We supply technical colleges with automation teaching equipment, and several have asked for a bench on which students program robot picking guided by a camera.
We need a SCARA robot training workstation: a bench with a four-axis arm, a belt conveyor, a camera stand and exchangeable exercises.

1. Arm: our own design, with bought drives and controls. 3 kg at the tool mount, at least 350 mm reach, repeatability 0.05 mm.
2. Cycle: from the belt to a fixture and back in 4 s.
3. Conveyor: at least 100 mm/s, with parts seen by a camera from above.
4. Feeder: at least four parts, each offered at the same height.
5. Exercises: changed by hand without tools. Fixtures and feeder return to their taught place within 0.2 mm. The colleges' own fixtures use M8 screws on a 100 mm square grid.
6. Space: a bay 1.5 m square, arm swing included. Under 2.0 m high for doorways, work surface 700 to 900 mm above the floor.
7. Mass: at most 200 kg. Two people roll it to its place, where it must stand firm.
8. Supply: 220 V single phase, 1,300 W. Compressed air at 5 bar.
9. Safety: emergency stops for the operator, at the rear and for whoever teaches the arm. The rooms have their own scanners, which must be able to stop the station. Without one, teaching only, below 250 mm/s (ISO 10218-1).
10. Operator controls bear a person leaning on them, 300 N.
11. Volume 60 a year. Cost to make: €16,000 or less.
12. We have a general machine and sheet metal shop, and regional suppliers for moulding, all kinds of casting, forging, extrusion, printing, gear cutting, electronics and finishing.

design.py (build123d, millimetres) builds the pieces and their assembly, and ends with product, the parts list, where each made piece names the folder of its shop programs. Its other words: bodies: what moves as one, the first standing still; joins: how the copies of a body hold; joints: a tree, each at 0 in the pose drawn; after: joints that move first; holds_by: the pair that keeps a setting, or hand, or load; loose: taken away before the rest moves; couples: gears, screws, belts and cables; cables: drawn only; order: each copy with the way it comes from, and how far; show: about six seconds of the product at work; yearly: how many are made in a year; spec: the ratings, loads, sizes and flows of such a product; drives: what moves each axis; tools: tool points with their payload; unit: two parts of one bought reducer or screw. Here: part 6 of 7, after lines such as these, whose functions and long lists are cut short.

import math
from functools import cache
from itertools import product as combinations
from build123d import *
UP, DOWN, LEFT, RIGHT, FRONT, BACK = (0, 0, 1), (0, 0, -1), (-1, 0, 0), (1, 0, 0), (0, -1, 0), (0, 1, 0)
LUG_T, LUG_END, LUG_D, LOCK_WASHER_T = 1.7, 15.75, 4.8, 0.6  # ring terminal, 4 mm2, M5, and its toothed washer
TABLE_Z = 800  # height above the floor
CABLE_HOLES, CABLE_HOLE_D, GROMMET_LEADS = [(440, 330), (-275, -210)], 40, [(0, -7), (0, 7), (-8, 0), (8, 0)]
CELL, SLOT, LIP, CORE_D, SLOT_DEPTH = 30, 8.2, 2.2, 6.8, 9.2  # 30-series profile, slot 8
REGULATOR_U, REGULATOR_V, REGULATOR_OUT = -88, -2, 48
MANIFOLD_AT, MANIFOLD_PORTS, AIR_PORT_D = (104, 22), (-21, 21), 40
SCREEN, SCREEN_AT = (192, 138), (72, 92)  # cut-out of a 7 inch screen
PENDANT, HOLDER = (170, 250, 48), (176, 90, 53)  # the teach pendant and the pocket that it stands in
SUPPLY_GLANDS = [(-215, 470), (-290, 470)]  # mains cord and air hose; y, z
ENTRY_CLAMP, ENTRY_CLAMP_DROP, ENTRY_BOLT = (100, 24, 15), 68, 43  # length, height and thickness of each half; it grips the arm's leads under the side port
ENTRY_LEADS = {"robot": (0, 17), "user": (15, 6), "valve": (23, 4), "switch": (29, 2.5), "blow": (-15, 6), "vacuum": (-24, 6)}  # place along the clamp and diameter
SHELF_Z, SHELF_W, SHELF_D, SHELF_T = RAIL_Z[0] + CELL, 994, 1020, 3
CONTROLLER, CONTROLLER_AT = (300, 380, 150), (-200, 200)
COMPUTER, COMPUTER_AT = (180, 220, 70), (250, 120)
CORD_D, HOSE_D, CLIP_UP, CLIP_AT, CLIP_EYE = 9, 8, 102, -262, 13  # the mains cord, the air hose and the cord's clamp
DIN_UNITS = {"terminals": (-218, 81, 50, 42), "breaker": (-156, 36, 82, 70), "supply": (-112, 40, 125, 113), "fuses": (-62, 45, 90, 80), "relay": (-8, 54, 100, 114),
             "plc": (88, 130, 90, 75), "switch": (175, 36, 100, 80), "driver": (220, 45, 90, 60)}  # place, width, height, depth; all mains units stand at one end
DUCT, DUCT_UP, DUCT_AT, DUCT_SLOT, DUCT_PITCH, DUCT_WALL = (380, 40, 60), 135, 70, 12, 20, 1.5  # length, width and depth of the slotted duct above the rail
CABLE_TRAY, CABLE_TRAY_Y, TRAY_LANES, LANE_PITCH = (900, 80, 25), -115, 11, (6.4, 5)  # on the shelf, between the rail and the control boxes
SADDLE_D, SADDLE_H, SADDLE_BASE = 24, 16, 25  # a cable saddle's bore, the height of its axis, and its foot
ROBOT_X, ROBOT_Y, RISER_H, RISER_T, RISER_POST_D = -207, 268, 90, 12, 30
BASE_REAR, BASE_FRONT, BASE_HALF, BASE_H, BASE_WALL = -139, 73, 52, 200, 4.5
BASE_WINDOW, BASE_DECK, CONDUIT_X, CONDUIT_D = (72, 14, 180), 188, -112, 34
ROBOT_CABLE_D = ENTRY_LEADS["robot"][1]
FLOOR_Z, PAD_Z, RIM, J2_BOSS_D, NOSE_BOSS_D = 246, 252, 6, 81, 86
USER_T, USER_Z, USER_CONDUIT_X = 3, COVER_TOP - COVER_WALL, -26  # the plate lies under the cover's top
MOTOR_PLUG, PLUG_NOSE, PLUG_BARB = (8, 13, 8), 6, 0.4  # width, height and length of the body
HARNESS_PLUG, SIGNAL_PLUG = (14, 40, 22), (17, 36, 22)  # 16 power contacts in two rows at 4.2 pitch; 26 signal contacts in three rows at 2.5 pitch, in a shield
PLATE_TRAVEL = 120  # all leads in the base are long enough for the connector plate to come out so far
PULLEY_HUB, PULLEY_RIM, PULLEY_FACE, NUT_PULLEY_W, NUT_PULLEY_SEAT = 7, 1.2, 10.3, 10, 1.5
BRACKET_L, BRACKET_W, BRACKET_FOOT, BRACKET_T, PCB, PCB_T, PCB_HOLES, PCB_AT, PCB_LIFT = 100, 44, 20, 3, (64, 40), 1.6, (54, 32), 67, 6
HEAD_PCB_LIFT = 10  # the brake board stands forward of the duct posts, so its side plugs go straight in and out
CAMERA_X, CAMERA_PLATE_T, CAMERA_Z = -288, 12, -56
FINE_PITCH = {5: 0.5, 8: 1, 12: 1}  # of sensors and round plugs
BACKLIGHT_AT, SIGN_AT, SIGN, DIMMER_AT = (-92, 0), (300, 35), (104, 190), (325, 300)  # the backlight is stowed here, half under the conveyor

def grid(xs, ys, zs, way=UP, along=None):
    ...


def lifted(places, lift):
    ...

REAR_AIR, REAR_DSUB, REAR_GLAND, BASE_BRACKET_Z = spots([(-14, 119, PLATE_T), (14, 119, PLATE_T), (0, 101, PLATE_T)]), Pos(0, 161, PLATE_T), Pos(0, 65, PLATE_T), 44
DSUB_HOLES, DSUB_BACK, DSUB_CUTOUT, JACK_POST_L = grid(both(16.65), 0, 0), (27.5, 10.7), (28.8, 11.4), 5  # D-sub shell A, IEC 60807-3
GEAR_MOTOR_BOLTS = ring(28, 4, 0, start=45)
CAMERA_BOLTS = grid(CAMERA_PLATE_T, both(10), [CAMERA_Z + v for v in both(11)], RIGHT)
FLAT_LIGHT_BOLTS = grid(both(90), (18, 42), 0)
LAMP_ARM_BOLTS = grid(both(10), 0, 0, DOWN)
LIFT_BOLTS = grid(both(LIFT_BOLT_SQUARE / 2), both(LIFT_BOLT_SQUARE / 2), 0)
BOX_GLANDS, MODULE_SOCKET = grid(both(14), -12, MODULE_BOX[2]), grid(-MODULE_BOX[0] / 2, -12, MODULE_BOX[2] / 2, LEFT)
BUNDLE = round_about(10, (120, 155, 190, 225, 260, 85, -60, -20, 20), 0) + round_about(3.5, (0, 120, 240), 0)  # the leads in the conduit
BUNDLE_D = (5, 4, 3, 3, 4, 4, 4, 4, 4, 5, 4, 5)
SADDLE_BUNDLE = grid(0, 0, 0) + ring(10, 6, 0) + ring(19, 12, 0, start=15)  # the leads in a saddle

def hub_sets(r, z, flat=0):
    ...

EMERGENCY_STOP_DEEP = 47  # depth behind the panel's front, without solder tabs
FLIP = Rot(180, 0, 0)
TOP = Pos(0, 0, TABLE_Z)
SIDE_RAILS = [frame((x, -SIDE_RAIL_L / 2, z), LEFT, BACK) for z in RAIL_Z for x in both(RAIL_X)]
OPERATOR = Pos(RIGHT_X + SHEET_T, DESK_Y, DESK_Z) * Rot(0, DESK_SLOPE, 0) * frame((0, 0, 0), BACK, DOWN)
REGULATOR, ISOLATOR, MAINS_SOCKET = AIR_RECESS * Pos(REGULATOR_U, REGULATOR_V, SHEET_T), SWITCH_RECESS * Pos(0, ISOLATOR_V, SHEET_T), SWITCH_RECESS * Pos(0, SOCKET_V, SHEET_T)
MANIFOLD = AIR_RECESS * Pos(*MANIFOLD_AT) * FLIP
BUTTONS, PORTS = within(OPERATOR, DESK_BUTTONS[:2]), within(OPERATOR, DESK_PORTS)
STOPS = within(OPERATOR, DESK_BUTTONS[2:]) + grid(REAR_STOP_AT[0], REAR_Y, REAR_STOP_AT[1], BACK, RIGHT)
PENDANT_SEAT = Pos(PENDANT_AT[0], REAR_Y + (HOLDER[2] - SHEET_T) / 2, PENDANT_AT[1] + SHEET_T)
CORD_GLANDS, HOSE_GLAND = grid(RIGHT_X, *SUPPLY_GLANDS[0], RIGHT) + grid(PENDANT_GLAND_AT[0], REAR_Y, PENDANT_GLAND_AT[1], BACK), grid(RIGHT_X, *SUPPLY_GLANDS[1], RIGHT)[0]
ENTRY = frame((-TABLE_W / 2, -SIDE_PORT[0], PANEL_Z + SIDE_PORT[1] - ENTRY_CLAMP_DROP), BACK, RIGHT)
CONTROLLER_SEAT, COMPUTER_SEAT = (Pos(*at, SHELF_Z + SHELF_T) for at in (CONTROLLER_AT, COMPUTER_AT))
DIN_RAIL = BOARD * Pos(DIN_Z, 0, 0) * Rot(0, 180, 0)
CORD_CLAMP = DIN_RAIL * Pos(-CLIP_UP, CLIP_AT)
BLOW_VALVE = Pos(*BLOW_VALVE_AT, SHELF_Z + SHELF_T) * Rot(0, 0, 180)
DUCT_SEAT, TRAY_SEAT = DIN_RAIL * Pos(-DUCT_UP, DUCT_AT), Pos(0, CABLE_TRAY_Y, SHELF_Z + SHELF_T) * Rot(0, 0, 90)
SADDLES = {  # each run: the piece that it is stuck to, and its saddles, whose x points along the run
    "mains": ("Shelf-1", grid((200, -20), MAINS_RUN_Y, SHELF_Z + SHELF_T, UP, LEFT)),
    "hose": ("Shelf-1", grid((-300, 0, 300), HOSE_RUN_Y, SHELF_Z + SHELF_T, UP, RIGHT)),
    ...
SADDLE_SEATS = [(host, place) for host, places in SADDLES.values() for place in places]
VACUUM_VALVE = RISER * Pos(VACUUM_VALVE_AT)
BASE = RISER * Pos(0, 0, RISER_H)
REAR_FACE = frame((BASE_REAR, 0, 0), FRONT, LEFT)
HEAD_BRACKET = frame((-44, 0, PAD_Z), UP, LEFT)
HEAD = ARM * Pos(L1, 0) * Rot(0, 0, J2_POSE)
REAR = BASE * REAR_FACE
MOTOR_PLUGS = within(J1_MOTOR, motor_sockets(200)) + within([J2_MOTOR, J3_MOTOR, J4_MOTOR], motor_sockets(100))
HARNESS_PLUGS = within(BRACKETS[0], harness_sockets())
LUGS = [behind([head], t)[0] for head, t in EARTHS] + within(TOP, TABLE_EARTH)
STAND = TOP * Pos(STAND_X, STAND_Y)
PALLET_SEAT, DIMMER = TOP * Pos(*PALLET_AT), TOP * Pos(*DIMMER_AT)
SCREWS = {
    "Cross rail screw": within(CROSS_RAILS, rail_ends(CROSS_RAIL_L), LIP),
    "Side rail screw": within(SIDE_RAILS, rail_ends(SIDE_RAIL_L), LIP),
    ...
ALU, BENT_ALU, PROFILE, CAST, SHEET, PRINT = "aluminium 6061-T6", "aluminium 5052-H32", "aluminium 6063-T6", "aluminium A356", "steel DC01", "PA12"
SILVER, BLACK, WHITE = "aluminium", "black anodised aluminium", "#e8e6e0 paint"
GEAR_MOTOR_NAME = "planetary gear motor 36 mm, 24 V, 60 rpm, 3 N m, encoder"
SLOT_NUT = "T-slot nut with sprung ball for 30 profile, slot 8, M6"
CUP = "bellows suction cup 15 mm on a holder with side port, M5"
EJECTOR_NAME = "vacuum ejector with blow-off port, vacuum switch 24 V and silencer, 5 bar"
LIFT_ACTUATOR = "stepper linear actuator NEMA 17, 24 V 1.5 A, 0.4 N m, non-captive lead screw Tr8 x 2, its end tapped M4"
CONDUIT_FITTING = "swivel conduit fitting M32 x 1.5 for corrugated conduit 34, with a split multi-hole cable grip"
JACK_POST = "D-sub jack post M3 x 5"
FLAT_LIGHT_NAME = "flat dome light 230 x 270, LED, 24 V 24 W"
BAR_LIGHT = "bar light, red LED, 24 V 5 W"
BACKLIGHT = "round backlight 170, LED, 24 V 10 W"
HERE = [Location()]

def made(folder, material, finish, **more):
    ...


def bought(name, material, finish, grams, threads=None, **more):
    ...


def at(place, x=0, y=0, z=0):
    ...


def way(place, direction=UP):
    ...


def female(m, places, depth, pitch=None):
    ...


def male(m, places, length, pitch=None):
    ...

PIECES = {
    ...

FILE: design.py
    "Brake hub": (1, "J3 rotor", bought("square brake hub 14, bore 8", "steel", "steel", 8, female(3, hub_sets(7, -0.5), 3))),
    "Brake hub screw": (2, "J3 rotor", {"bought": "ISO4026 M3x3"}),
    "Brake spacer": (3, "outer arm", bought("spacer sleeve 4.3 x 7 x 22", "aluminium", "aluminium", 1.4)),
    "Brake screw": (3, "outer arm", {"bought": "ISO4762 M4x30"}),
    "Stop collar": (2, "quill", made("stop_collar", "steel C45", "blackened steel")),
    "Collar screw": (2, "quill", {"bought": "ISO4762 M3x12"}),
    "Nut cover": (1, "outer arm", made("nut_cover", PRINT, "#3a4458 paint")),
    "Nut cover screw": (3, "outer arm", {"bought": "ISO4762 M3x12"}),
    "Head bracket screw": (2, "outer arm", {"bought": "ISO7380 M4x10"}),
    "Brake board": (1, "outer arm", made("brake_board", "FR4", "green")),
    "Head standoff": (4, "outer arm", bought("hexagon standoff M3 x 10, male-female", "brass", "nickel", 1.7, male(3, HERE, 4) + female(3, lifted(HERE, HEAD_PCB_LIFT), 9))),
    "Head board screw": (4, "outer arm", {"bought": "ISO7380 M3x5"}),
    "Cover": (1, "outer arm", made("cover", PRINT, WHITE)),
    "Cover insert": (4, "outer arm", {"bought": "INSERT M4x8"}),
    "Cover screw": (4, "outer arm", {"bought": "ISO4762 M4x20"}),
    "Top insert": (2, "outer arm", {"bought": "INSERT M3x5"}),
    "Nose cap": (1, "outer arm", made("nose_cap", PRINT, "#24467a paint")),
    "Nose cap screw": (2, "outer arm", {"bought": "ISO4762 M3x10"}),
    "User plate": (1, "outer arm", made("user_plate", SHEET, WHITE)),
    "User plate screw": (4, "outer arm", {"bought": "ISO7380 M3x6", "finish": "stainless steel"}),
    "Duct post": (2, "outer arm", made("duct_post", "free-cutting steel 11SMnPb30", "zinc steel")),
    "Duct post foot screw": (2, "outer arm", {"bought": "ISO10642 M5x16"}),
    "Duct post screw": (2, "outer arm", {"bought": "ISO7380 M5x12"}),
    "Head air fitting": (3, "outer arm", bought("push-in bulkhead union M8 x 0.75, tubes 4 and 4 mm", "brass", "nickel", 9, male(8, HERE, 12, 0.75))),
    "Head air nut": (3, "outer arm", bought("lock nut M8 x 0.75", "brass", "nickel", 2, female(8, lifted(HERE, 4), 4, 0.75))),
    "Head socket": (1, "outer arm", bought("D-sub socket, 15 pins, 3 A", "steel", "nickel", 9)),
    "Head socket screw": (2, "outer arm", bought(JACK_POST, "brass", "nickel", 1, male(3, HERE, 5) + female(3, lifted(HERE, JACK_POST_L), 4))),
    "Head conduit fitting": (1, "outer arm", bought(CONDUIT_FITTING, "PA6", "black plastic", 16, male(32, HERE, 10))),
    "Head swivel": (1, "head swivel", bought(CONDUIT_FITTING, "PA6", "black plastic", 14)),
    "Head strain relief": (1, "outer arm", bought(CONDUIT_FITTING, "rubber NBR", "black rubber", 7)),
    "Conduit nut": (1, "outer arm", bought("lock nut M32 x 1.5", "PA6", "black plastic", 4, female(32, lifted(HERE, 4), 4, 1.5))),
    "Run lamp": (1, "outer arm", bought("pilot lamp 12 mm, LED, 24 V 15 mA", "PC", "orange plastic", 5, male(12, HERE, 12, 0.75))),
    "Brake button": (1, "outer arm", bought("panel push button 12 mm, momentary, 1 NO, 24 V 2 A", "PA6", "black plastic", 5, male(12, HERE, 12, 0.75))),
    "Lamp nut": (2, "outer arm", bought("lock nut M12 x 0.75", "brass", "nickel", 2, female(12, lifted(HERE, 4), 4, 0.75))),
    # Tool
    "Tool clamp": (1, "quill", made("tool_clamp", ALU, SILVER)),
    "Tool clamp screw": (2, "quill", {"bought": "ISO4762 M4x20"}),
    "Tool set screw": (1, "quill", {"bought": "ISO4026 M4x12"}),
    "Tool plate": (1, "quill", made("tool_plate", ALU, SILVER)),
    "Tool plate screw": (2, "quill", {"bought": "ISO4762 M4x12"}),
    "Cup holder": (2, "quill", bought(CUP, "brass", "nickel", 16, male(5, HERE, 5))),
    "Suction cup": (2, "quill", bought(CUP, "rubber NBR", "black rubber", 1)),
    "Ejector": (1, "quill", bought(EJECTOR_NAME, "aluminium", "aluminium", 20, female(5, lifted(HERE, 20), 6))),
    "Silencer": (1, "quill", bought(EJECTOR_NAME, "sintered bronze", "brass", 5, male(5, lifted(HERE, 20), 5))),
    "Ejector screw": (2, "quill", {"bought": "ISO4762 M3x25"}),
    # Conveyor
    "Conveyor rail": (2, "frame", made("conveyor_rail", PROFILE, SILVER)),
    "Conveyor foot": (2, "frame", made("conveyor_foot", ALU, SILVER)),
    "Conveyor leg": (4, "frame", made("conveyor_leg", PROFILE, SILVER)),
    "Leg screw": (8, "frame", {"bought": "ISO4762 M6x65"}),
    "Leg nut": (8, "frame", bought(SLOT_NUT, "mild steel", "zinc steel", 7, female(6, lifted(HERE, -0.8), 5.9))),
    "Conveyor knob": (4, "frame", bought("knurled thumb screw M8 x 20, head 25", "steel", "black plastic", 22, male(8, HERE, 20))),
    "Tension block": (2, "frame", made("tension_block", ALU, SILVER)),
    "Bearing block": (2, "frame", made("bearing_block", ALU, SILVER)),
    "Block screw": (8, "frame", {"bought": "ISO4762 M8x80", "finish": "blackened steel"}),
    "Tension screw": (2, "frame", {"bought": "ISO7380 M4x35", "finish": "stainless steel"}),
    "Idler roller": (1, "idler roller", made("idler_roller", ALU, SILVER)),
    "Idler axle": (1, "frame", made("idler_axle", "stainless steel 303", "stainless steel")),
    "Roller bearing inner": (2, "frame", {"bought": "BEARING 6800"}),
    "Roller bearing outer": (2, "idler roller", {"bought": "BEARING 6800"}),
    "Drive roller": (1, "drive roller", made("drive_roller", "aluminium 7075-T6", SILVER)),
    "Drive bearing inner": (2, "drive roller", {"bought": "BEARING 6800"}),
    "Drive bearing outer": (2, "frame", {"bought": "BEARING 6800"}),
    "Conveyor belt": (1, "frame", bought("flat conveyor belt, NBR on fabric, 132 x 1.5, endless, 1477 long", "rubber", "#3c3c40 rubber", 350, flexible=True)),
    "Slider bed": (1, "frame", made("slider_bed", "stainless steel 304", "stainless steel")),
    "Bed screw": (6, "frame", {"bought": "ISO7380 M4x40", "finish": "stainless steel"}),
    "Bed nut": (6, "frame", {"bought": "ISO4032 M4"}),
    "End stop": (1, "frame", made("end_stop", ALU, SILVER)),
    "End stop screw": (2, "frame", {"bought": "ISO7380 M4x12"}),
    "Drive plate": (1, "frame", made("drive_plate", "mild steel S235", "zinc steel")),
    "Drive plate screw": (2, "frame", {"bought": "ISO7380 M6x12"}),
    "Drive plate nut": (2, "frame", bought(SLOT_NUT, "mild steel", "zinc steel", 7, female(6, lifted(HERE, -0.8), 5.9))),
    "Gearbox": (1, "frame", bought(GEAR_MOTOR_NAME, "steel and zinc", "steel", 181.7, female(3, GEAR_MOTOR_BOLTS, 7))),
    "Gear motor": (1, "frame", bought(GEAR_MOTOR_NAME, "zinc steel", "grey zinc steel", 227)),
    "Gear motor shaft": (1, "gear motor", bought(GEAR_MOTOR_NAME, "steel C45", "steel", 11)),
    "Gear motor screw": (4, "frame", {"bought": "ISO7380 M3x8"}),
    "Gear pulley": (1, "gear motor", bought("timing pulley 3 mm, 20 teeth, 9 mm belt, bore 8", "aluminium 6061", "aluminium", 10, female(3, hub_sets(8, PULLEY_HUB / 2), 4))),
    "Gear pulley screw": (2, "gear motor", {"bought": "ISO4026 M3x4"}),
    "Roller pulley": (1, "drive roller", bought("timing pulley 3 mm, 20 teeth, 9 mm belt, bore 8", "aluminium 6061", "aluminium", 10, female(3, hub_sets(8, PULLEY_HUB / 2), 4))),
    "Roller pulley screw": (2, "drive roller", {"bought": "ISO4026 M3x4"}),
    "Drive belt": (1, "frame", bought("timing belt 3GT, 9 wide, endless, 210 long", "rubber", "black rubber", 5, flexible=True)),
    "Belt guard": (1, "frame", made("belt_guard", PRINT, "dark grey plastic")),
    "Guard screw": (2, "frame", {"bought": "ISO7380 M3x30"}),
    "Sensor bracket": (1, "frame", made("sensor_bracket", "stainless steel 304", "stainless steel")),
    "Sensor bracket screw": (1, "frame", {"bought": "ISO7380 M6x10"}),
    "Sensor nut": (1, "frame", bought(SLOT_NUT, "mild steel", "zinc steel", 7, female(6, lifted(HERE, -0.8), 5.9))),
    "Part sensor": (1, "frame", bought("photoelectric sensor with background suppression, set to 120 mm, 24 V 20 mA, PNP", "PBT", "dark grey plastic", 15)),
    "Sensor screw": (2, "frame", {"bought": "ISO4762 M3x16"}),
    "Workpiece": (1, "work", made("workpiece", "acetal (POM)", "white plastic")),
    # Camera stand
    "Stand plate": (1, "frame", made("stand_plate", ALU, SILVER)),
    "Stand knob": (4, "frame", bought("knurled thumb screw M8 x 20, head 25", "steel", "black plastic", 22, male(8, HERE, 20))),
    "Post socket": (1, "frame", made("post_socket", ALU, SILVER)),
    "Socket screw": (4, "frame", {"bought": "ISO10642 M6x25"}),
    "Socket set screw": (2, "frame", {"bought": "ISO4026 M8x16", "finish": "blackened steel"}),
    "Post": (1, "frame", made("post", "stainless steel 304", "stainless steel")),
    "Boom": (2, "frame", made("boom", "stainless steel 304", "stainless steel")),
    "Boom plug": (1, "frame", bought("rubber end buffer for tube 18 x 3", "rubber", "black rubber", 8)),
    "Boom cap": (2, "frame", bought("rubber end plug for tube 18 x 3", "rubber", "grey rubber", 2)),
    "Post cap": (1, "frame", bought("rubber end plug for tube 25 x 3", "rubber", "grey rubber", 5)),
    "Cable tie": (3, "frame", bought("nylon tie 3.6 wide, pulled tight and trimmed", "PA6", "black plastic", 0.5, flexible=True)),
    "Boom tie": (1, "frame", bought("nylon tie 3.6 wide, pulled tight and trimmed", "PA6", "black plastic", 0.4, flexible=True)),
    "Cross clamp": (2, "frame", made("cross_clamp", ALU, SILVER)),
    "Lamp clamp": (1, "frame", made("lamp_clamp", ALU, SILVER)),
    "Post pinch screw": (6, "frame", {"bought": "ISO4762 M5x30", "finish": "blackened steel"}),
    "Boom pinch screw": (4, "frame", {"bought": "ISO4762 M5x30", "finish": "blackened steel"}),
    "Camera plate": (1, "frame", made("camera_plate", ALU, SILVER)),
    "Boom set screw": (2, "frame", {"bought": "ISO4026 M6x16"}),

    "Camera": (1, "frame", bought("GigE area camera 29 x 29, 5 MP, C-mount, PoE 3 W", "aluminium", "#30343c paint", 70, female(3, lifted(CAMERA_BOLTS, -CAMERA_PLATE_T), 5) + female(25.4, grid(-14.5, 0, CAMERA_Z - 21, DOWN), 5, 0.794))),
    "Lens": (1, "frame", bought("C-mount lens 16 mm f/2.8", "aluminium and glass", "black paint", 75, male(25.4, lifted(HERE, 4), 4, 0.794))),
    "Camera screw": (4, "frame", {"bought": "ISO4762 M3x16"}),
    "Light block": (1, "frame", made("light_block", ALU, SILVER)),
    "Light bracket": (1, "frame", made("light_bracket", BENT_ALU, BLACK)),
    "Light block screw": (4, "frame", {"bought": "ISO4762 M4x25", "finish": "blackened steel"}),
    "Light block nut": (4, "frame", {"bought": "ISO4032 M4"}),
    "Flat light": (1, "frame", bought(FLAT_LIGHT_NAME, "aluminium", "black paint", 950, female(4, FLAT_LIGHT_BOLTS, 9))),
    "Diffuser": (1, "frame", bought(FLAT_LIGHT_NAME, "acrylic", "white plastic", 190)),
    "Flat light screw": (4, "frame", {"bought": "ISO7380 M4x10"}),
    "Lamp arm": (1, "frame", made("lamp_arm", BENT_ALU, SILVER)),
    "Lamp arm screw": (2, "frame", {"bought": "ISO4762 M5x12"}),
    "Bar light": (1, "frame", bought(BAR_LIGHT, "aluminium", "black paint", 110, female(4, LAMP_ARM_BOLTS, 9))),
    "Bar light window": (1, "frame", bought(BAR_LIGHT, "acrylic", "#ff4030 plastic", 8)),
    "Bar light screw": (2, "frame", {"bought": "ISO4762 M4x10"}),
    "Light controller": (1, "frame", bought("light controller, 4 channels, 24 V 96 W", "steel", "black paint", 1300)),
    "Light controller screw": (2, "frame", {"bought": "ISO7380 M8x12"}),
    # Exercise modules
    "Magazine base": (1, "frame", made("magazine_base", ALU, SILVER)),
    "Magazine post": (4, "frame", made("magazine_post", ALU, SILVER)),
    "Magazine deck": (1, "frame", made("magazine_deck", ALU, SILVER)),
    "Magazine knob": (2, "frame", bought("knurled thumb screw M8 x 20, head 25", "steel", "black plastic", 22, male(8, HERE, 20))),
    "Magazine dowel": (2, "frame", {"bought": "ISO2338 6x16"}),
    "Magazine foot screw": (4, "frame", {"bought": "ISO10642 M6x20"}),
    "Deck screw": (4, "frame", {"bought": "ISO10642 M6x20", "finish": "stainless steel"}),
    "Hopper face": (1, "frame", made("hopper_face", ALU, SILVER)),
    "Hopper back": (1, "frame", made("hopper_back", ALU, SILVER)),
    "Hopper side": (2, "frame", made("hopper_side", ALU, SILVER)),
    "Hopper screw": (8, "frame", {"bought": "ISO10642 M3x16"}),
    "Hopper foot screw": (4, "frame", {"bought": "ISO4762 M4x16"}),
    "Lift motor": (1, "frame", bought(LIFT_ACTUATOR, "aluminium and steel", "black paint", 280, female(3, LIFT_BOLTS, 5))),
    "Lift screw": (1, "lift", bought(LIFT_ACTUATOR, "stainless steel", "steel", 32, female(4, HERE, 12))),
    "Lift motor screw": (4, "frame", {"bought": "ISO10642 M3x12"}),
    "Lid sensor": (1, "frame", bought("diffuse photoelectric sensor M5 x 0.5, range 10 mm, 24 V 15 mA, PNP", "stainless steel", "stainless steel", 4, male(5, lifted(HERE, 25), 25, FINE_PITCH[5]))),
    "Lid sensor nut": (1, "frame", bought("lock nut M5 x 0.5", "brass", "nickel", 2, female(5, lifted(HERE, 4), 4, FINE_PITCH[5]))),
    "Home sensor": (1, "frame", bought("inductive sensor M8 x 1, 2 mm on all metals, 24 V 10 mA, PNP", "stainless steel", "stainless steel", 10, male(8, lifted(HERE, 30), 30, FINE_PITCH[8]))),
    "Home sensor nut": (1, "frame", bought("lock nut M8 x 1", "brass", "nickel", 2, female(8, lifted(HERE, 4), 4, FINE_PITCH[8]))),
    "Magazine tie": (1, "frame", bought("nylon tie 3.6 wide, pulled tight and trimmed", "PA6", "black plastic", 0.4, flexible=True)),
    "Guide bush": (2, "frame", bought("sintered bush 6 x 10 x 12", "sintered bronze", "bronze", 4)),
    "Lift platform": (1, "lift", made("lift_platform", ALU, SILVER)),
    "Platform screw": (1, "lift", {"bought": "ISO10642 M4x16"}),
    "Guide rod": (2, "lift", bought("linear shaft 6 h6 x 64, one end tapped M3", "bearing steel", "steel", 14, female(3, HERE, 8))),
    "Guide rod screw": (2, "lift", {"bought": "ISO10642 M3x12"}),
    "Lid": (5, "lift", made("lid", "acetal (POM)", "light grey plastic")),
    "Driver stand": (1, "frame", made("driver_stand", ALU, SILVER)),
    "Driver stand screw": (2, "frame", {"bought": "ISO10642 M5x20"}),
    "Junction box": (1, "frame", bought("sensor junction box with a socket M12, 8 poles, 24 V 2 A", "PA6", "black plastic", 70, female(12, MODULE_SOCKET, 9, FINE_PITCH[12]))),
    "Lift driver": (1, "frame", bought("stepper driver with step and direction inputs, 24 V 2 A", "aluminium", "black paint", 90)),
    "Module box screw": (4, "frame", {"bought": "ISO4762 M3x30"}),
    "Module plug": (1, "frame", bought("keyed screw plug M12, 8 poles, 24 V 2 A", "PA6", "black plastic", 14, male(12, HERE, 8, FINE_PITCH[12]))),
    "Pallet": (1, "frame", made("pallet", ALU, SILVER)),
    "Pallet dowel": (2, "frame", {"bought": "ISO2338 6x16"}),
    "Nest": (1, "frame", made("nest", "acetal (POM)", "black plastic")),
    "Nest screw": (2, "frame", {"bought": "ISO10642 M6x35"}),
    "Pallet knob": (2, "frame", bought("knurled thumb screw M8 x 30, head 25", "steel", "black plastic", 24, male(8, HERE, 30))),
    "Pallet stop": (2, "frame", bought("knurled thumb screw M8 x 8, head 25", "steel", "black plastic", 24, male(8, HERE, 8))),
    "Backlight": (1, "frame", bought(BACKLIGHT, "aluminium", "black paint", 420)),
    "Backlight pane": (1, "frame", bought(BACKLIGHT, "acrylic", "grey plastic", 45)),
    "Sign stand": (1, "frame", made("sign_stand", BENT_ALU, WHITE)),
}


def each(*names):
    """All copies of the pieces named; a name with its number stands for that copy."""
    return [copy for name in names for copy in ([f"{name}-{k + 1}" for k in range(PIECES[name][0])] if name in PIECES else [name])]


def some(name, *numbers):
    return [f"{name}-{k}" for k in numbers]


def put(names, side=UP, travel=60, **more):
    names = [names] if isinstance(names, str) else names
    return [{"put": each(*names), "from": list(side), "travel": travel, **more}]


def first(*names):
    return [{"put": each(*names)}]


def group(name, *steps):
    return [{"group": name, "steps": [step for run in steps for step in run]}]


def drive(name, numbers=None, travel=45):
    """Screws go in along their own axes, those that are parallel in one step."""
    steps = {}
    for k in numbers or range(1, len(SCREWS[name]) + 1):
        steps.setdefault(tuple(way(SCREWS[name][k - 1])), []).append(f"{name}-{k}")
    return [step for side, names in steps.items() for step in put(names, side, travel)]


def earth(k):
    """The k-th earth screw, then its lug, washer and nut from the other side."""
    return drive("Earth screw", [k]) + in_turn([f"Earth {name}-{k}" for name in ("lug", "washer", "nut")], way(LUGS[k - 1]), 30)


def wound(name):
    """An endless belt is flexed onto its wheels, not wound."""
    return [{"put": each(name), "in_place": "wound"}]


def pairs(a, b, kind):
    a, b = each(*a) if isinstance(a, list) else each(a), each(*b) if isinstance(b, list) else each(b)
    return [[p, b[k % len(b)], kind] for k, p in enumerate(a)]


def joint_drive(j, side, *more):
    """Adapter, seal, motor and wave generator; the reducer then closes over them and is screwed to the adapter."""
    back = [-v for v in side]
    return group(f"{j} drive", first(f"{j} adapter"), put(f"{j} shaft seal", side), put([f"{j} motor", f"{j} encoder", f"{j} rotor"], back), drive(f"{j} motor screw", travel=120),
                 put(f"{j} wave generator", side), drive(f"{j} wave screw"), put(f"{j} O-ring", side), put([f"{j} bearing ring", f"{j} circular spline", f"{j} flexspline"], side),
                 drive(f"{j} holding screw", travel=120), *more)


def quill_motor(j, *more):
    return group(f"{j} drive", first(f"{j} plate"), put([f"{j} motor", f"{j} encoder", f"{j} rotor"]), drive(f"{j} motor screw", travel=100), put(f"{j} pulley", DOWN), drive(f"{j} pulley screw"), *more)


def rail_group(rail, k, side, nuts=()):
    return group(f"{rail} {k}", first(f"{rail}-{k}"), *(put(nut, side, 1000) for nut in nuts), drive(f"{rail} screw", range(4 * k - 3, 4 * k + 1)))


def panel_nuts(k):
    """The side panels' nuts in the k-th side rail, the foremost first."""
    nuts = sorted(zip(SCREWS["Panel rail screw"], each("Panel rail nut")), key=lambda nut: nut[0].position.Y)
    return [name for place, name in nuts if math.dist(at(place)[::2], at(SIDE_RAILS[k - 1])[::2]) < CELL]


def saddles(host):
    """Sticks on the cable saddles of that piece."""
    seats = [(name, place) for name, (on, place) in zip(each("Cable saddle"), SADDLE_SEATS) if on == f"{host}-1"]
    return put([name for name, _ in seats], way(seats[0][1]), 40)


def in_turn(names, side, travel):
    return [step for name in names for step in put(name, side, travel)]


def behind_desk(name, out):
    """In through the window behind the desk, then up onto its button."""
    return [{"put": [name], "path": [[out * v for v in way(OPERATOR)], [-200, 0, 0]]}]


BENCH_ORDER = [
    *(step for k in range(1, 5) for step in group(f"corner {k}", first(f"Upright-{k}"), put(f"Castor plate-{k}", DOWN), drive("Castor plate screw", range(4 * k - 3, 4 * k + 1)),
                                                  put([f"Castor-{k}", f"Castor wheel-{k}", f"Castor foot-{k}"], DOWN))),
    *first("@corner 1"), *in_turn(["@corner 2", "@corner 3", "@corner 4"], UP, 900),
    *rail_group("Cross rail", 1, RIGHT), *rail_group("Cross rail", 2, RIGHT), *rail_group("Side rail", 1, BACK, some("Shelf nut", 2, 1) + panel_nuts(1)), *rail_group("Side rail", 2, BACK, some("Shelf nut", 4, 3) + panel_nuts(2)),
    *in_turn(["@Cross rail 1", "@Cross rail 2", "@Side rail 1", "@Side rail 2"], UP, 700),
    *put("Shelf", UP, 650), *drive("Shelf screw"), *earth(1), *put("Blow-off valve"), *drive("Blow-off screw"), *put("Blow-off nut", DOWN),
    *put("Cable tray", UP, 650), *drive("Tray screw"), *put("Tray nut", DOWN), *saddles("Shelf"),
    *put("Robot controller", UP, 650), *put("Vision computer", UP, 650),
    *group("electrics", first("Electrical board"), put(["DIN rail", "Cord clamp"], BACK), drive("DIN screw"), put("DIN nut", FRONT),
           put("Wiring duct", BACK), drive("Duct screw", travel=70), put("Duct nut", FRONT), put("Duct cover", BACK), saddles("Electrical board"),
           put(DIN_NAMES := ["Breaker", "Power supply", "Fuse module", "Safety relay", "PLC", "Network switch", "Conveyor driver", "Terminal row"], BACK)),
    *put("@electrics", UP, 650), *drive("Control screw"), *put("Control nut", DOWN),
    *put(some("Panel nut", 1, 3, 5, 7), UP, 600), *put(some("Panel nut", 2, 4, 6, 8), UP, 600), *(step for k in (1, 2, 3) for step in put(some("Side nut", k, k + 3, k + 6, k + 9), UP, 600)),
    *group("service panel", first("Service panel"), put(["Air box", "Switch box"], BACK), earth(2), put("Air grommet-1", LEFT, 20), put("Air grommet-2", RIGHT, 20),
           put(["Isolator", "Isolator knob"], FRONT, 120), put("Mains socket", FRONT, 120), drive("Switch screw"),
           put(["Regulator", "Regulator knob", "Gauge"], FRONT, 140), drive("Regulator screw", travel=120), put("Regulator nut", BACK), put("Air manifold", BACK), drive("Manifold screw", travel=120), saddles("Air box")),
    *group("rear panel", first("Rear panel"), put("Pendant holder", BACK), earth(3), put(["Emergency stop-2", "Stop head-2", "Cord gland-2"], BACK), put(["Stop nut-2", "Cord gland nut-2"], FRONT), put("Stop contacts-2", FRONT), saddles("Rear panel")),
    *put("@service panel", FRONT, 160), *put("@rear panel", BACK, 100), *put(some("Panel shim", 1, 2, 3, 4), BACK, 50), *put(some("Panel shim", 5, 6, 7, 8), FRONT, 50),
    *({"put": [screw], "path": [[15 * v for v in way(place)], [0, -math.copysign(150, place.position.Y), 0], [0, 0, 600]]} for screw, place in zip(each("Panel screw"), SCREWS["Panel screw"])),
    *rail_group("Cross rail", 3, RIGHT, some("Table nut", 5, 7)), *rail_group("Cross rail", 4, RIGHT, some("Table nut", 6, 8)),
    *rail_group("Side rail", 3, BACK, some("Table nut", 1, 2) + panel_nuts(3)), *rail_group("Side rail", 4, BACK, some("Table nut", 3, 4) + panel_nuts(4)),
    *in_turn(["@Cross rail 3", "@Cross rail 4", "@Side rail 3", "@Side rail 4"], UP, 80),
    *group("table", first("Table"), in_turn(["Earth lug-10", "Earth washer-10"], DOWN, 30), drive("Earth screw", [10]), saddles("Table")), *put("@table"), *drive("Table corner screw"), *drive("Table screw"), *put(["Table grommet", "Module grommet"]),
    *group("side 1", first("Side panel-1"), earth(4), saddles("Side panel"), in_turn(each("Entry clamp"), RIGHT, 40), drive("Entry screw"), put("Entry nut", RIGHT)),
    *group("door", first("Door"), earth(9)),
    *group("side 2", first("Door panel"), put("Desk stiffener", LEFT), put("Operator panel", RIGHT), earth(5), saddles("Door panel"), put(["Cord gland-1", "Hose gland"], RIGHT), put(some("Cord gland nut", 1, 3), LEFT),
           put(["Touch screen", "Start button", "Reset button", "Emergency stop-1", "Stop head-1", "Network socket", "USB socket", "Monitor socket", "Guard socket"], way(OPERATOR, DOWN)), drive("Screen screw"),
           *(behind_desk(name, out) for name, out in [*((nut, 50) for nut in each("Button nut")), ("Stop nut-1", 50), ("Stop contacts-1", 40)]),
           put("@door", RIGHT), put(["Hinge leaf", "Door leaf"], RIGHT), drive("Hinge screw"), put("Hinge nut", LEFT), put("Door catch", LEFT), drive("Catch screw"),
           put("Door lock", RIGHT), put("Lock nut", LEFT), put("Lock plug", LEFT)),
    *put("@side 1", LEFT), *put("@side 2", RIGHT), *drive("Side screw"), *drive("Panel rail screw"), *put("Side grommet", LEFT), {"put": each("Teach pendant"), "path": [[0, 0, HOLDER[1]], [0, 60, 0]]},
    *put(some("Upright strip", 1, 2, 3, 4) + some("Cross strip", 1, 2, 3, 4), FRONT, 20), *put(some("Upright strip", 5, 6, 7, 8) + some("Cross strip", 5, 6, 7, 8), BACK, 20),
    *put(some("Upright strip", 9, 10) + some("Side strip", 1, 2), LEFT, 20), *put(some("Upright strip", 11, 12) + some("Side strip", 3, 4), RIGHT, 20),
]
CONVEYOR_ORDER = [
    *group("idler roller", first("Idler axle"), put("Idler roller", RIGHT, 200), put(["Roller bearing inner-1", "Roller bearing outer-1"], LEFT), put(["Roller bearing inner-2", "Roller bearing outer-2"], RIGHT)),
    *group("drive roller", first("Drive roller"), put(["Drive bearing inner-1", "Drive bearing outer-1"], LEFT, 70), put(["Drive bearing inner-2", "Drive bearing outer-2"], RIGHT),
           put("Bearing block-1", LEFT, 70), put("Bearing block-2", RIGHT)),
    *group("conveyor drive", first("Drive plate"), put(["Gearbox", "Gear motor", "Gear motor shaft"], RIGHT), drive("Gear motor screw"), put("Gear pulley", LEFT), drive("Gear pulley screw")),
    *group("sensor", first("Sensor bracket"), put("Part sensor", FRONT), drive("Sensor screw")),
    *group("conveyor", first("Slider bed"), put("Conveyor rail-1", LEFT), put("Conveyor rail-2", RIGHT), drive("Bed screw"), put(some("Bed nut", 1, 2, 3), RIGHT, 30), put(some("Bed nut", 4, 5, 6), LEFT, 30),
           in_turn(some("Leg nut", 2, 4, 1, 3), FRONT, 110), in_turn(some("Leg nut", 6, 8, 5, 7), BACK, 110), put(["Drive plate nut", "Sensor nut"], BACK),
           # Without its tension blocks the frame is 1440 round, so the belt, 1472 inside, slips over it; the idler roller then goes through the belt's loop.
           put("@drive roller", BACK), drive("Block screw", range(5, 9), 90), wound("Conveyor belt"),
           put("@idler roller", RIGHT, 210), put("Tension block-1", LEFT), put("Tension block-2", RIGHT), drive("Block screw", range(1, 5), 90), drive("Tension screw"),
           put("Conveyor leg", DOWN), put("Conveyor foot", DOWN), drive("Leg screw", travel=70), put("@conveyor drive", LEFT, 130), drive("Drive plate screw"),
           put("Roller pulley", LEFT), drive("Roller pulley screw"), wound("Drive belt"), put("Belt guard", LEFT), drive("Guard screw"),
           put("End stop"), drive("End stop screw"), put("@sensor"), drive("Sensor bracket screw")),
    *put("@conveyor"), *({"put": [knob], "path": [[0, 0, 27], [0, -120, 0], [220, 0, 0], [0, 0, 150]]} for knob in each("Conveyor knob")),
]
ARM_ORDER = [
    *group("riser", first("Riser foot"), put("Riser post"), drive("Riser foot screw"), put("Vacuum valve"), drive("Vacuum valve screw")),
    *put("@riser"), *drive("Riser bolt", travel=80), *put("Riser top"), *drive("Riser top screw"), *put("Dowel"),
    *joint_drive("J1", UP, put("J1 clock pin", DOWN)),
    *group("base bracket", first("Harness bracket-1"), earth(6), put("Harness socket"), drive("Harness socket screw")),
    *group("connector plate", first("Connector plate"), put(["Gland", "Base air fitting", "Base socket"], LEFT), put(["Gland nut", "Base air nut"], RIGHT), drive("Base socket screw"),
           put("@base bracket", RIGHT), drive("Base bracket screw"), put("Base bracket nut", RIGHT, 100), put("Base standoff", DOWN), put("Battery board", DOWN), drive("Base board screw"),
           put(["Harness plug", "Signal plug"])),
    *group("base", first("Base"), put("@J1 drive", UP, 170), drive("J1 flange screw", travel=70), put(some("Motor plug", 1, 2), BACK, 20),
           put("@connector plate", LEFT, PLATE_TRAVEL), drive("Connector plate screw"), put(["Base conduit fitting", "Base swivel", "Base strain relief"]), drive("J1 stop screw"), put("Shoulder buffer")),
    *put("@base"), *drive("Base bolt", travel=200), *put("Name plate", FRONT), *drive("Name plate screw"), *put("User plug", LEFT), *drive("User plug screw"),
    *joint_drive("J2", DOWN),
    # The lower bearing is pressed onto the bare shaft, the housing onto that bearing with an anvil under its flange, and the upper bearing home by both rings at once.
    *group("idler", first("Idler shaft"), put(["Idler bearing inner-1", "Idler bearing outer-1"]), put("Idler housing"), put(["Idler bearing inner-2", "Idler bearing outer-2"]),
           put("Idler pinion", DOWN), drive("Idler pinion screw")),
    # The quill never leaves its screw nut; only the spline nut, whose balls are caged, comes off it.
    *group("quill", first("Screw nut ring", "Screw nut", "Quill"), put("Screw pulley", DOWN, 260), drive("Screw pulley screw")),
    # The J3 belt is hung on its pulley before the brake shuts it in.
    *quill_motor("J4"), *quill_motor("J3", put("Brake hub", DOWN), drive("Brake hub screw"), wound("J3 belt"), put("Brake spacer", DOWN), put(["Brake", "Brake disc"], DOWN), drive("Brake screw")),
    *group("head bracket", first("Harness bracket-2"), earth(7), put("Head standoff", way(HEAD, RIGHT)), put("Brake board", way(HEAD, RIGHT)), drive("Head board screw")),
    *group("user plate", first("User plate"), earth(8), put(["Head conduit fitting", "Head swivel", "Head strain relief", "Head air fitting", "Head socket", "Run lamp", "Brake button"]), put(["Conduit nut", "Head air nut", "Lamp nut"], DOWN), drive("Head socket screw")),
    # The harness is plugged in while the cover stands high on the conduit.
    *group("cover", first("Cover"), put("Cover insert", DOWN), put("Top insert")),
    *group("outer arm", first("Chassis"), put("J2 clock pin"), put("@J2 drive"), drive("J2 flange screw", travel=100), put("Elbow buffer", DOWN), drive("Buffer screw"),
           put(["Spline nut ring", "Spline nut"], UP, 80), drive("Spline ring screw"), put("Spline pulley"), drive("Spline pulley screw"), put("@idler"), drive("Idler screw"), wound("J4 second belt"),
           put("Nut housing", UP, 80), drive("Housing screw"), put("Idler shim"), put("Idler wheel", UP, 130), drive("Idler wheel screw"),
           put(["J4 pillar", "J3 pillar"], UP, 130), put("@J4 drive", UP, 100), drive("J4 plate screw", travel=100), wound("J4 first belt"), put("@J3 drive", UP, 110),
           put("@quill", UP, 280), drive("Screw ring screw"), drive("J3 plate screw", travel=100),
           put("Nut cover", DOWN, 130), drive("Nut cover screw"), put("Stop collar-1", DOWN), put("Stop collar-2"), drive("Collar screw"),
           put("@head bracket", UP, 130), drive("Head bracket screw", travel=130), put(some("Motor plug", *range(3, 9)), way(HEAD, LEFT), 12),
           put("Duct post"), drive("Duct post foot screw"), put("@user plate"), drive("Duct post screw"), put("@cover", UP, 290), drive("Cover screw"), drive("User plate screw"),
           put("Nose cap"), drive("Nose cap screw"),
           put("Inner arm", DOWN), drive("J2 output screw"), put("Arm cap-2", DOWN), drive("Arm cap screw", (4, 5, 6))),
    *put("@outer arm", UP, 100), *drive("J1 output screw"), *put("Arm cap-1"), *drive("Arm cap screw", (1, 2, 3)),
    *group("tool", first("Tool clamp"), put("Tool plate", DOWN), drive("Tool plate screw"), put(["Cup holder", "Suction cup"], DOWN), put(["Ejector", "Silencer"], DOWN), drive("Ejector screw")),
    *put("@tool", DOWN, 26), *drive("Tool set screw"), *drive("Tool clamp screw"),
]
MODULE_ORDER = [
    {"put": each("Backlight", "Backlight pane"), "path": [[-130, 0, 0], [0, 0, 60]]},
    *group("pallet", first("Pallet"), put("Pallet dowel", DOWN), put("Nest"), drive("Nest screw")), *put("@pallet"), *drive("Pallet knob"), *drive("Pallet stop"), *put("Workpiece"),
    *group("stand", first("Stand plate"), put("Post socket"), drive("Socket screw"), put("Post", UP, 100), drive("Socket set screw"),
           put("Lamp clamp", UP, 330), drive("Post pinch screw", (1, 2)), put("Lamp arm", BACK), drive("Lamp arm screw"), put(["Bar light", "Bar light window"], FRONT), drive("Bar light screw"),
           put("Cross clamp-2", UP, 210), drive("Post pinch screw", (3, 4)), put("Boom-2", FRONT, 360), drive("Boom pinch screw", (3, 4)), put("Boom plug", FRONT),
           put("Cross clamp-1"), drive("Post pinch screw", (5, 6)), put("Boom-1", LEFT, 100), drive("Boom pinch screw", (1, 2)), put("Boom cap-1", RIGHT), put("Post cap"),
           put("Camera plate", LEFT), put("Light block", BACK), drive("Boom set screw"), put("Boom cap-2", LEFT), put("Camera", LEFT), drive("Camera screw"), put("Lens", DOWN),
           put("Light bracket", BACK), drive("Light block screw"), put("Light block nut", BACK), put(["Flat light", "Diffuser"], DOWN), drive("Flat light screw")),
    *put("@stand"), *drive("Stand knob"), {"put": each("Cable tie", "Boom tie"), "in_place": "tied"}, *put("Light controller"), *drive("Light controller screw", travel=90), *put("Sign stand"),
    *group("platform", first("Lift platform"), put("Guide rod", DOWN), drive("Guide rod screw")),
    *group("hopper", first("Magazine deck"), put("Guide bush", DOWN), put(["Lift motor", "Lift screw"], DOWN), drive("Lift motor screw"), put("Home sensor", DOWN), put("Home sensor nut", DOWN),
           put("Hopper side"), drive("Hopper foot screw"), put("Hopper face", FRONT), put("Hopper back", BACK), drive("Hopper screw"), put("@platform", UP, 140), drive("Platform screw", travel=80),
           put("Lid sensor", BACK), put("Lid sensor nut", BACK)),
    *group("magazine", first("Magazine base"), put("Magazine dowel", DOWN), put("Driver stand"), drive("Driver stand screw"), put("Junction box", LEFT), put("Lift driver", RIGHT), drive("Module box screw"),
           put("Magazine post"), drive("Magazine foot screw")),
    *put("@magazine"), *drive("Magazine knob"), *put("@hopper", UP, 100), *drive("Deck screw", travel=80), {"put": each("Magazine tie"), "in_place": "tied"}, {"put": each("Module plug"), "path": [[0, 90, 0], [0, 0, 200]]},
    *in_turn(each("Lid"), UP, 70),
]


def run(place, *corners, body="frame"):
    return [(body, Vector(at(place, *corner))) for corner in corners]


def free(*corners):
    return run(Location(), *corners)


def in_head(*corners):
    return run(HEAD, *corners, body="outer arm")


def cable(d, finish, *runs, bend=5):
    """Straight from corner to corner, each corner rounded to a radius of bend x d, or as far as its legs allow."""
    corners = [corner for part in runs for corner in part]
    legs = [q - p for (_, p), (_, q) in zip(corners, corners[1:])]
    room = [leg.length * (1 if k in (0, len(legs) - 1) else 0.5) for k, leg in enumerate(legs)]
    knots = [(*corners[0], legs[0])]
    for k, (body, p) in enumerate(corners[1:-1]):
        cut = min(d * max(bend * math.tan(math.radians(legs[k].get_angle(legs[k + 1]) / 2)), 1), 1.5 * min(room[k:k + 2]))
        for leg, by in ((legs[k], -min(cut, room[k])), (legs[k + 1], min(cut, room[k + 1]))):
            q = p + leg.normalized() * by
            if min((q - knots[-1][1]).length, (q - corners[-1][1]).length) > d:
                knots.append((body, q, leg))
    knots.append((*corners[-1], legs[-1]))
    return {"d": d, "finish": finish, "through": [[body, [round(v, 1) for v in p], [round(v, 3) for v in leg.normalized()]] for body, p, leg in knots]}


def terminal(kind, k, side=1, out=40):
    """Out of the k-th terminal of a unit on the rail: side 1 is its upper row."""
    place, w, h, depth = DIN_UNITS[kind]
    return run(DIN_RAIL, *((-side * h * 0.39, place + 9 * (k - (w // 9 - 1) / 2), z) for z in (depth * 0.7, depth * 0.7 + out)))


def in_duct(d, finish, n, *ends):
    """From one unit's upper row to another's: through the nearest slots, and along the duct in its n-th lane."""
    ways = []
    for kind, k in ends:
        start = terminal(kind, k, 1, 22)
        x, y, z = start[-1][1]
        slot = round((DUCT_SEAT.position.X - x) / DUCT_PITCH) * DUCT_PITCH
        ways.append(start + free((x, y, z + 33)) + run(DUCT_SEAT, (40, slot, 16 + 5 * n), (0, slot, 16 + 5 * n)))
    return cable(d, finish, ways[0], back(ways[1]), bend=3.2)


def lane(n, x, z=None):
    """A point of the tray's n-th lane, or at the height z over it."""
    return free((x, CABLE_TRAY_Y + LANE_PITCH[0] * (n % TRAY_LANES - TRAY_LANES // 2), z or SHELF_Z + SHELF_T + 8 + LANE_PITCH[1] * (n // TRAY_LANES)))


def to_unit(n, kind, k, side=-1):
    """Up from a lane of the tray into a terminal."""
    end = terminal(kind, k, side)[:1]
    x, _, z = end[0][1]
    return lane(n, x) + lane(n, x, z) + end


def to_box(n, seat, size, k):
    """Up from a lane of the tray into a control box."""
    end = back(outlet(seat, size, k, 20))
    x = end[0][1].X
    return lane(n, x) + lane(n, x, CONTROLLER_SEAT.position.Z + CONTROLLER[2] / 2) + end


def clipped(name, seat, first=0, before=40, after=40):
    """Through a run of saddles, from the first that is named; seat is the lead's place in the bundle."""
    places, (u, v, _) = SADDLES[name][1], SADDLE_BUNDLE[seat].position
    return run(places[first], (-before, u, SADDLE_H + v)) + run(places[-1], (after, u, SADDLE_H + v))


def down_riser(n, name, seat, first=0):
    """Down a side panel, and into the end of the tray."""
    way_down = clipped(name, seat, first, 90 if first == 0 else 40)
    return way_down + lane(n, way_down[-1][1].X)


def off_shelf(n, side, y):
    """From the shelf round the end of the tray."""
    end = lane(n, side * (CABLE_TRAY[0] / 2 + 28))
    return free((end[0][1].X, y, end[0][1].Z)) + end


def to_isolator(seat, start):
    """From a unit up the board's mains saddle, and over the board."""
    x, y, _ = start[-1][1]
    return start + free((x, y, 431)) + clipped("isolator", seat, 0, 24, 65)


def outlet(seat, size, k, out=40):
    """Out of the k-th connector in a control box's front."""
    return run(seat, *((k * size[0] / 8, -size[1] / 2 - 10 - y, size[2] / 2) for y in (0, out)))


def back(part):
    return part[::-1]


def arch(dx=0, dy=0):
    """The conduit's way, from the base's fitting to the one on the cover."""
    over = [("frame", ROBOT_X + CONDUIT_X, ROBOT_Y, 1180), ("inner arm", -276, 250, 1345), ("inner arm", -186, 228, 1600), ("outer arm", *at(HEAD, USER_CONDUIT_X)[:2], 1634)]
    return [(body, Vector(x + dx, y + dy, z)) for body, x, y, z in over]


def beside_arch():
    """Along the conduit to a last tie just above the cover's fitting, and from there up into a loop that has slack for the quill's whole stroke."""
    rising = run(Location(), (-282, 231, 1345), (-229, 219, 1484), (-172, 240, 1564), (-114, 298, 1617), body="inner arm")
    return rising + in_head((40, -58, 728), (8, -14, 680), (-10, 11, 605), (-10, 11, 575), (26, 14, 575), (26, 14, SWITCH_LOOP_Z))


def plugged(place, size, out, body="frame", u=0, v=0):
    """Out of the back of a plug."""
    return run(place, (u, v, size[2]), (u, v, size[2] + out), body=body)


def harness(finish, seat, start, end, motor=None):
    """A lead from the base through the conduit into the outer arm; seat is its place in the bundle, motor the plug that it ends in. Both conduit fittings grip it."""
    u, v = (BUNDLE[seat].position.X, BUNDLE[seat].position.Y)
    x, y = USER_CONDUIT_X + u, v
    plug = back(plugged(MOTOR_PLUGS[motor], MOTOR_PLUG, 11, "outer arm")) if motor else []
    return cable(BUNDLE_D[seat], finish, start, run(BASE, *((CONDUIT_X + u, v, z) for z in (164, BASE_H + 30))), arch(u, v),
                 in_head((x, y, USER_Z + 30), (x, y, USER_Z - 10), *((x, y, p) if isinstance(p, int) else p for p in end)), plug, bend=200)


def from_plug(k, n):
    """The n-th lead of the power plug (0) or the signal plug (1), with its service loop down the base's wall."""
    start, side = plugged(HARNESS_PLUGS[k], HARNESS_PLUG, 17, "frame", 0, 9 - 7 * n), 1 - 2 * k
    x, _, z = start[-1][1] - BASE.position
    return start + run(BASE, (x, 44 * side, z), (x, 44 * side, 82 + 6 * n), (x - 36, 37 * side, 82 + 6 * n), (x - 36, 37 * side, 164))


def from_plate(place, depth, z):
    """Out of the back of a fitting on the connector plate, with its service loop over the plugs."""
    _, y, level = at(REAR_FACE * place)
    return run(BASE, (BASE_REAR + depth, y, level), *((-112, y, h) for h in sorted({level, z})), (-62, -30, z), (-62, 30, z), (-100, 30, z))


def from_breakout(y, z, *corners):
    """Cores of the robot cable, from where its jacket ends."""
    return run(BASE, (BREAKOUT_X, y, REAR_GLAND.position.Y + z), *corners)


def from_desk(place, depth, out, x=0):
    """Out of the back of something in the desk."""
    return run(place, (x, 0, -depth), (x, 0, -out))


def to_lug(k, out=50, body="frame"):
    return run(LUGS[k], (LUG_END + out, 0, LUG_D / 2), (LUG_END, 0, LUG_D / 2), body=body)


def side_port(name, dy, dx=0):
    """Over the table's left edge, in through the side panel and down through the entry clamp."""
    x, middle = ENTRY_LEADS[name][0], ENTRY_CLAMP[2]
    return free((-512 - dx, 100 + dy, 818)) + run(ENTRY, (x, 95, -13), (x, 36, middle), (x, -55, middle))


def table_hole(seat, dx, dy, up=26):
    """Down the rear hole, and forward under the table."""
    (x, y), under = CABLE_HOLES[0], clipped("table", seat, after=80)
    return free((x + dx, y + dy, TABLE_Z + up), (x + dx, y + dy, under[0][1].Z)) + under


def down_post(dx, z):
    """Down the back of the post under its ties, and in a loop off the stand."""
    return run(STAND, (dx, 16.5, z), (dx, 16.5, 125), (dx - 40, 44, 80 + 3 * dx), (dx - 105, 48, 36 + 6 * dx), (dx - 135, 130, 4))


def to_dimmer(k):
    x, y = 175 + 8 * k, -90 + 40 * k
    return run(TOP, (x, DIMMER_AT[1] + y, 4)) + run(DIMMER, (-70, y, 140), (10, y, 140), (10, y, 103))


LEAD_BLACK, LEAD_GREY, LEAD_EARTH, TUBE_BLUE = "black rubber", "grey plastic", "#5a9a2a plastic", "#2f55b0 plastic"
BOARD_X, BOARD_TOP, LUG_X = HEAD_BRACKET.position.X + HEAD_PCB_LIFT + 5, PAD_Z + PCB_AT + PCB[0] / 2, HEAD_BRACKET.position.X - BRACKET_T - LUG_D / 2
BREAKOUT_X = BASE_REAR + 9
INLINE_PLUG, SWITCH_LOOP_Z = [(-348, 254, 1148), (-343, 254, 1199)], 714

# Supply rails
#   220 V, 10 A: cord > terminal row > isolator > breaker > robot controller 1000 W, service socket, power supply; live and neutral, 1 mm2.
#   Earth, never switched: cord > the terminal row's earth terminals, beside the breaker > a conductor of its own to each of robot controller, service socket and power supply;
#     > through the rail the electrical board; > shelf, service, rear, side and door panels, door, table, whose corner screws bond the frame;
#     controller > robot cable > the base's bracket, the outer arm's bracket and the user plate. Each motor's power lead has its own earth core.
#   24 V, 10 A: power supply > fuse module, and nothing else. Its channels: 4 A computer (2.5 A); 2 A light controller (1.6 A); 1 A screen (0.3 A);
#     2 A PLC, switch, sensors, vacuum valve and user socket (0.6 A); 3 A safety relay and, through its contacts, conveyor driver, lift driver and blow-off valve (2.1 A).
#   24 V, 1 A: robot controller > robot cable > brake board (brake 0.25 A, lamp 0.015 A); controller > teach pendant 0.25 A.   3.6 V, 0.1 mA: the battery board's cell > the four encoders' backup inputs.
#   Air, 5 bar: regulator > manifold > vacuum valve and blow-off valve > base, conduit, quill > ejector > cups.
#     The blow-off valve has no exhaust, so it holds the vacuum while it is off. The arm's third tube is a spare, without air.
# Loads
#   J1 motor 1.6 A (4.8 peak) and encoder: drive 1 of the controller and the robot cable, whose cores run on to the motor's two plugs.
#   J2, J3 and J4 motors 1.1 A (3.3 peak) and encoders: drives 2 to 4, robot cable, harness socket, one power and one encoder lead each through the conduit.
#     The power plug carries 3 x 4 motor cores and the earth on 13 of its 16 contacts; the signal plug 3 x 7 for the encoders and 4 for brake and lamp on 25 of its 26.
#     These leads are torsion cable for 360 degrees a metre; the conduit turns in its two swivels.
#   J3 brake: the controller's brake output or the release button, through the brake board.   Run lamp: the controller's servo-on output, through the brake board.
#   Emergency stops on the desk, the rear panel and the pendant: two channels in series into the safety relay. Its instant contacts cut the conveyor driver and the PLC's
#     second output group, which feeds the lift driver, and have the controller brake all axes; 0.5 s later its delayed contacts take the torque off and close the brake.
#     The vacuum stays on, so a held part doesn't drop. Only the reset button, wired to the relay and monitored, arms it again; the PLC reads its state and then waits for start.
#   Guard socket: a scanner's or curtain's two channels into the safety relay. A tripped guard, an empty socket or a cut lead stops arm, conveyor and lift as a stop button does.
#     There is no bridging plug. Without a guard the relay closes only while the pendant's key is on teach and its enabling switch is held in the middle;
#     the controller then keeps the tool under 250 mm/s and J3's thrust under 100 N. The pendant's contacts reach the relay through the controller's safety lead.
#   Conveyor motor 1 A and its encoder: conveyor driver, commanded by the PLC. The driver's encoder output goes on to the robot controller, which tracks the belt for moving picks.
#   Part sensor, vacuum switch, start: PLC inputs.   The two valves, user socket: PLC outputs.
#   Lift motor 1.5 A: lift driver, stepped by the PLC.   Lid sensor, home sensor: PLC inputs. All share the magazine's junction box and its one 8-core lead.
#   Camera: Ethernet with power from the computer.   Flat light, bar light, backlight: channels 1 to 3 of the light controller.
#   Network switch: controller, computer, PLC, screen, the desk's network socket.   The desk's monitor and USB sockets: computer.
# Mains leads have saddles of their own. Leads between the units lie in the duct, all others in the tray and its saddles; those for the arm are gripped by the entry clamp.
# A cable with several cores is drawn as one, without the plugs at boxes and boards, and the conduit without its corrugations
CABLES = [
    # Mains
    cable(CORD_D, LEAD_BLACK, free((760, SUPPLY_GLANDS[0][0], 5), (590, SUPPLY_GLANDS[0][0], 5), (590, *SUPPLY_GLANDS[0]), (460, *SUPPLY_GLANDS[0])),
          run(CORD_CLAMP, (-CLIP_EYE, -35, CORD_D / 2 + 1), (-CLIP_EYE, 50, CORD_D / 2 + 1), (-CLIP_EYE, 50, 110)), back(terminal("terminals", 0, out=80)), bend=4),
    cable(7, LEAD_BLACK, to_isolator(6, terminal("terminals", 1, out=30)), run(ISOLATOR, (-8, 0, -130), (-8, 0, -52)), bend=4),
    cable(7, LEAD_BLACK, to_isolator(4, terminal("breaker", 2, out=30)), run(ISOLATOR, (8, 0, -110), (8, 0, -52)), bend=3.2),
    cable(7, LEAD_BLACK, to_isolator(2, terminal("breaker", 0, -1, 55)), run(MAINS_SOCKET, (-6, 0, -90), (-6, 0, -26)), bend=4),
    cable(7, LEAD_BLACK, terminal("breaker", 2, -1, 70), back(terminal("supply", 3, -1)), bend=4),
    cable(7, LEAD_BLACK, terminal("breaker", 1, -1, 30), free((280, -171, 218)), clipped("mains", 5, after=68), back(outlet(CONTROLLER_SEAT, CONTROLLER, 3, 190)), bend=4),
    # Earth
    cable(3, LEAD_EARTH, to_isolator(7, terminal("terminals", 8, out=25)), run(MAINS_SOCKET, (6, 0, -90), (6, 0, -26))),
    cable(3, LEAD_EARTH, terminal("terminals", 7, -1, 105), back(terminal("supply", 2, -1, 55))),
    cable(3, LEAD_EARTH, terminal("terminals", 8, -1, 30), free((302, -190, 225)), clipped("mains", 2, after=75), back(outlet(CONTROLLER_SEAT, CONTROLLER, 2.8, 197))),
    cable(3, LEAD_EARTH, terminal("terminals", 2, -1, 30), to_lug(0, 68)),
    cable(3, LEAD_EARTH, terminal("terminals", 3, -1, 45), free((347, -175, 250), (412, -215, 226), (412, -425, 226)), back(clipped("hose", 10, 1, 190)), back(clipped("air box", 16, 0, 200)), to_lug(1)),
    cable(3, LEAD_EARTH, back(to_lug(4, 30)), lane(11, 495), to_unit(11, "terminals", 4)),
    cable(3, LEAD_EARTH, back(to_lug(9)), clipped("table", 13, 1, 100, 80), down_riser(15, "desk", 13), to_unit(15, "terminals", 5)),
    cable(3, LEAD_EARTH, back(to_lug(3, 125)), off_shelf(0, -1, -30), to_unit(0, "terminals", 6)),
    cable(3, LEAD_EARTH, back(to_lug(2)), clipped("rear right", 9, before=120), off_shelf(29, 1, -30), to_unit(29, "terminals", 4, 1)),
    cable(3, LEAD_EARTH, back(to_lug(8, 55, "door")), free((440, 380, 335), (440, 500, 300)), clipped("rear right", 11, before=140), off_shelf(20, 1, -30), to_unit(20, "terminals", 3, 1), bend=8),

    # Between the units
    in_duct(4.5, LEAD_GREY, 7, ("supply", 1), ("fuses", 1)), in_duct(4, LEAD_GREY, 6, ("fuses", 2), ("relay", 1)), in_duct(4, LEAD_GREY, 5, ("fuses", 3), ("plc", 0)),
    in_duct(4, LEAD_GREY, 4, ("relay", 2), ("plc", 2)), in_duct(4, LEAD_GREY, 3, ("relay", 5), ("driver", 3)), in_duct(4, LEAD_GREY, 2, ("plc", 7), ("driver", 1)),
    in_duct(4, LEAD_GREY, 1, ("plc", 9), ("switch", 3)), in_duct(4, TUBE_BLUE, 6, ("plc", 11), ("switch", 1)),
    cable(5, LEAD_GREY, back(to_box(17, COMPUTER_SEAT, COMPUTER, 3)), to_unit(17, "fuses", 2), bend=4),
    cable(4, TUBE_BLUE, back(to_box(4, COMPUTER_SEAT, COMPUTER, -3)), to_unit(4, "switch", 2), bend=4),
    cable(4, LEAD_GREY, back(to_box(8, CONTROLLER_SEAT, CONTROLLER, 2)), to_unit(8, "relay", 4)),
    cable(4, TUBE_BLUE, back(to_box(2, CONTROLLER_SEAT, CONTROLLER, -1)), to_unit(2, "switch", 3)),
    cable(4, LEAD_GREY, back(to_box(25, CONTROLLER_SEAT, CONTROLLER, 1)), to_unit(25, "driver", 2)),
    # The desk and the rear panel
    cable(4, LEAD_GREY, from_desk(STOPS[0], EMERGENCY_STOP_DEEP, 85, 5), down_riser(8, "desk", 7), to_unit(8, "relay", 0)),
    *(cable(3, LEAD_GREY, from_desk(BUTTONS[b], 46, 80, x), down_riser(n, "desk", seat), to_unit(n, unit, k))
      for b, x, n, seat, unit, k in ((0, 4, 5, 8, "plc", 0), (0, -4, 6, 9, "plc", 1), (1, 4, 9, 17, "relay", 1), (1, -4, 12, 18, "relay", 2))),
    *(cable(4, finish, from_desk(OPERATOR * Pos(*SCREEN_AT) * FLIP, 32, 62, x), down_riser(n, "desk", seat), to_unit(n, unit, 0))
      for finish, x, n, seat, unit in ((LEAD_GREY, -20, 14, 11, "fuses"), (TUBE_BLUE, 20, 2, 12, "switch"))),
    cable(4, TUBE_BLUE, from_desk(PORTS[0], 30, 52), down_riser(3, "desk", 1), to_unit(3, "switch", 1)),
    *(cable(4, LEAD_BLACK, from_desk(port, 30, 52), down_riser(n, "desk", seat), to_box(n, COMPUTER_SEAT, COMPUTER, k), bend=4) for port, n, seat, k in ((PORTS[1], 18, 6, -1), (PORTS[2], 19, 15, 0))),
    cable(4, LEAD_GREY, from_desk(PORTS[3], 30, 52), down_riser(13, "desk", 16), to_unit(13, "relay", 3)),
    cable(4, LEAD_GREY, from_desk(STOPS[1], EMERGENCY_STOP_DEEP, 95, 5), clipped("rear stop", 0, 0, 80, 150), clipped("rear left", 0, before=120), off_shelf(9, -1, -30), to_unit(9, "relay", 5)),
    cable(CORD_D, LEAD_BLACK, run(PENDANT_SEAT, (-PENDANT[0] / 2, 0, 110), (-140, 0, 110), (-140, 40, -200), (130, 60, -200)), run(CORD_GLANDS[1], (0, 0, 87), (0, 0, -90)),
          clipped("rear right", 0, before=110), off_shelf(10, 1, -10), to_box(10, CONTROLLER_SEAT, CONTROLLER, 0), bend=3.5),
    # From the cabinet to the arm
    cable(ROBOT_CABLE_D, LEAD_BLACK, from_breakout(0, 0), free((-445, 268, 955), (-470, 205, 862)), side_port("robot", 0), free((-425, -115, 280)), back(outlet(CONTROLLER_SEAT, CONTROLLER, -3, 115)), bend=3.5),
    cable(6, LEAD_GREY, run(REAR * REAR_DSUB, (0, 0, 40), (0, 0, 68)), free((-440, 268, 960), (-470, 240, 862)), side_port("user", 14), free((-492, 45, 385)), down_riser(5, "left", 5, 1), to_unit(5, "plc", 9), bend=7),
    cable(6, TUBE_BLUE, run(REGULATOR, (130, 6, REGULATOR_OUT)), free((-178, -521, 564), (-145, -522, 544), (-105, -522, 566), (-36, -522, 568), (-36, -460, 582)), run(MANIFOLD, (40, 0, 10), (12, 0, 10))),
    cable(6, TUBE_BLUE, run(REAR * REAR_AIR[1], (0, 0, 6), (0, 0, 82)), free((-478, 200, 870)), side_port("blow", -14), clipped("tubes", 5, after=60), run(BLOW_VALVE, (0, 0, 120), (0, 0, 29)), bend=8),
    cable(6, TUBE_BLUE, run(BLOW_VALVE, (-26, 0, 7), (-190, 0, 7)), back(clipped("air box", 1, 0, 35, 170)), run(MANIFOLD, (0, MANIFOLD_PORTS[1], 80), (0, MANIFOLD_PORTS[1], 20)), bend=4),
    cable(4, LEAD_BLACK, run(BLOW_VALVE, (-16, -10, 7), (-16, -80, 7)), off_shelf(16, -1, -190), to_unit(16, "plc", 12)),
    cable(6, TUBE_BLUE, run(REAR * REAR_AIR[2], (0, 0, 6), (0, 0, 90)), free((-450, 290, 885)), run(VACUUM_VALVE, (0, 0, 73), (0, 0, 29)), bend=6),
    cable(6, TUBE_BLUE, run(VACUUM_VALVE, (-26, 0, 7), (-85, 0, 7)), free((-478, 190, 826)), side_port("vacuum", -8, 12), clipped("tubes", 1, after=100), back(clipped("air box", 4, 0, 50, 60)),
          run(MANIFOLD, (0, MANIFOLD_PORTS[0], 80), (0, MANIFOLD_PORTS[0], 20))),
    cable(4, LEAD_BLACK, run(VACUUM_VALVE, (-16, -10, 7), (-16, -37, 7), (-42, -82, 7)), run(TOP, (-372, 150, 3), (-452, -10, 3), (-486, 50, 12)), side_port("valve", 9, 12), free((-492, 53, 376)),
          down_riser(6, "left", 7, 1), to_unit(6, "plc", 10), bend=12),
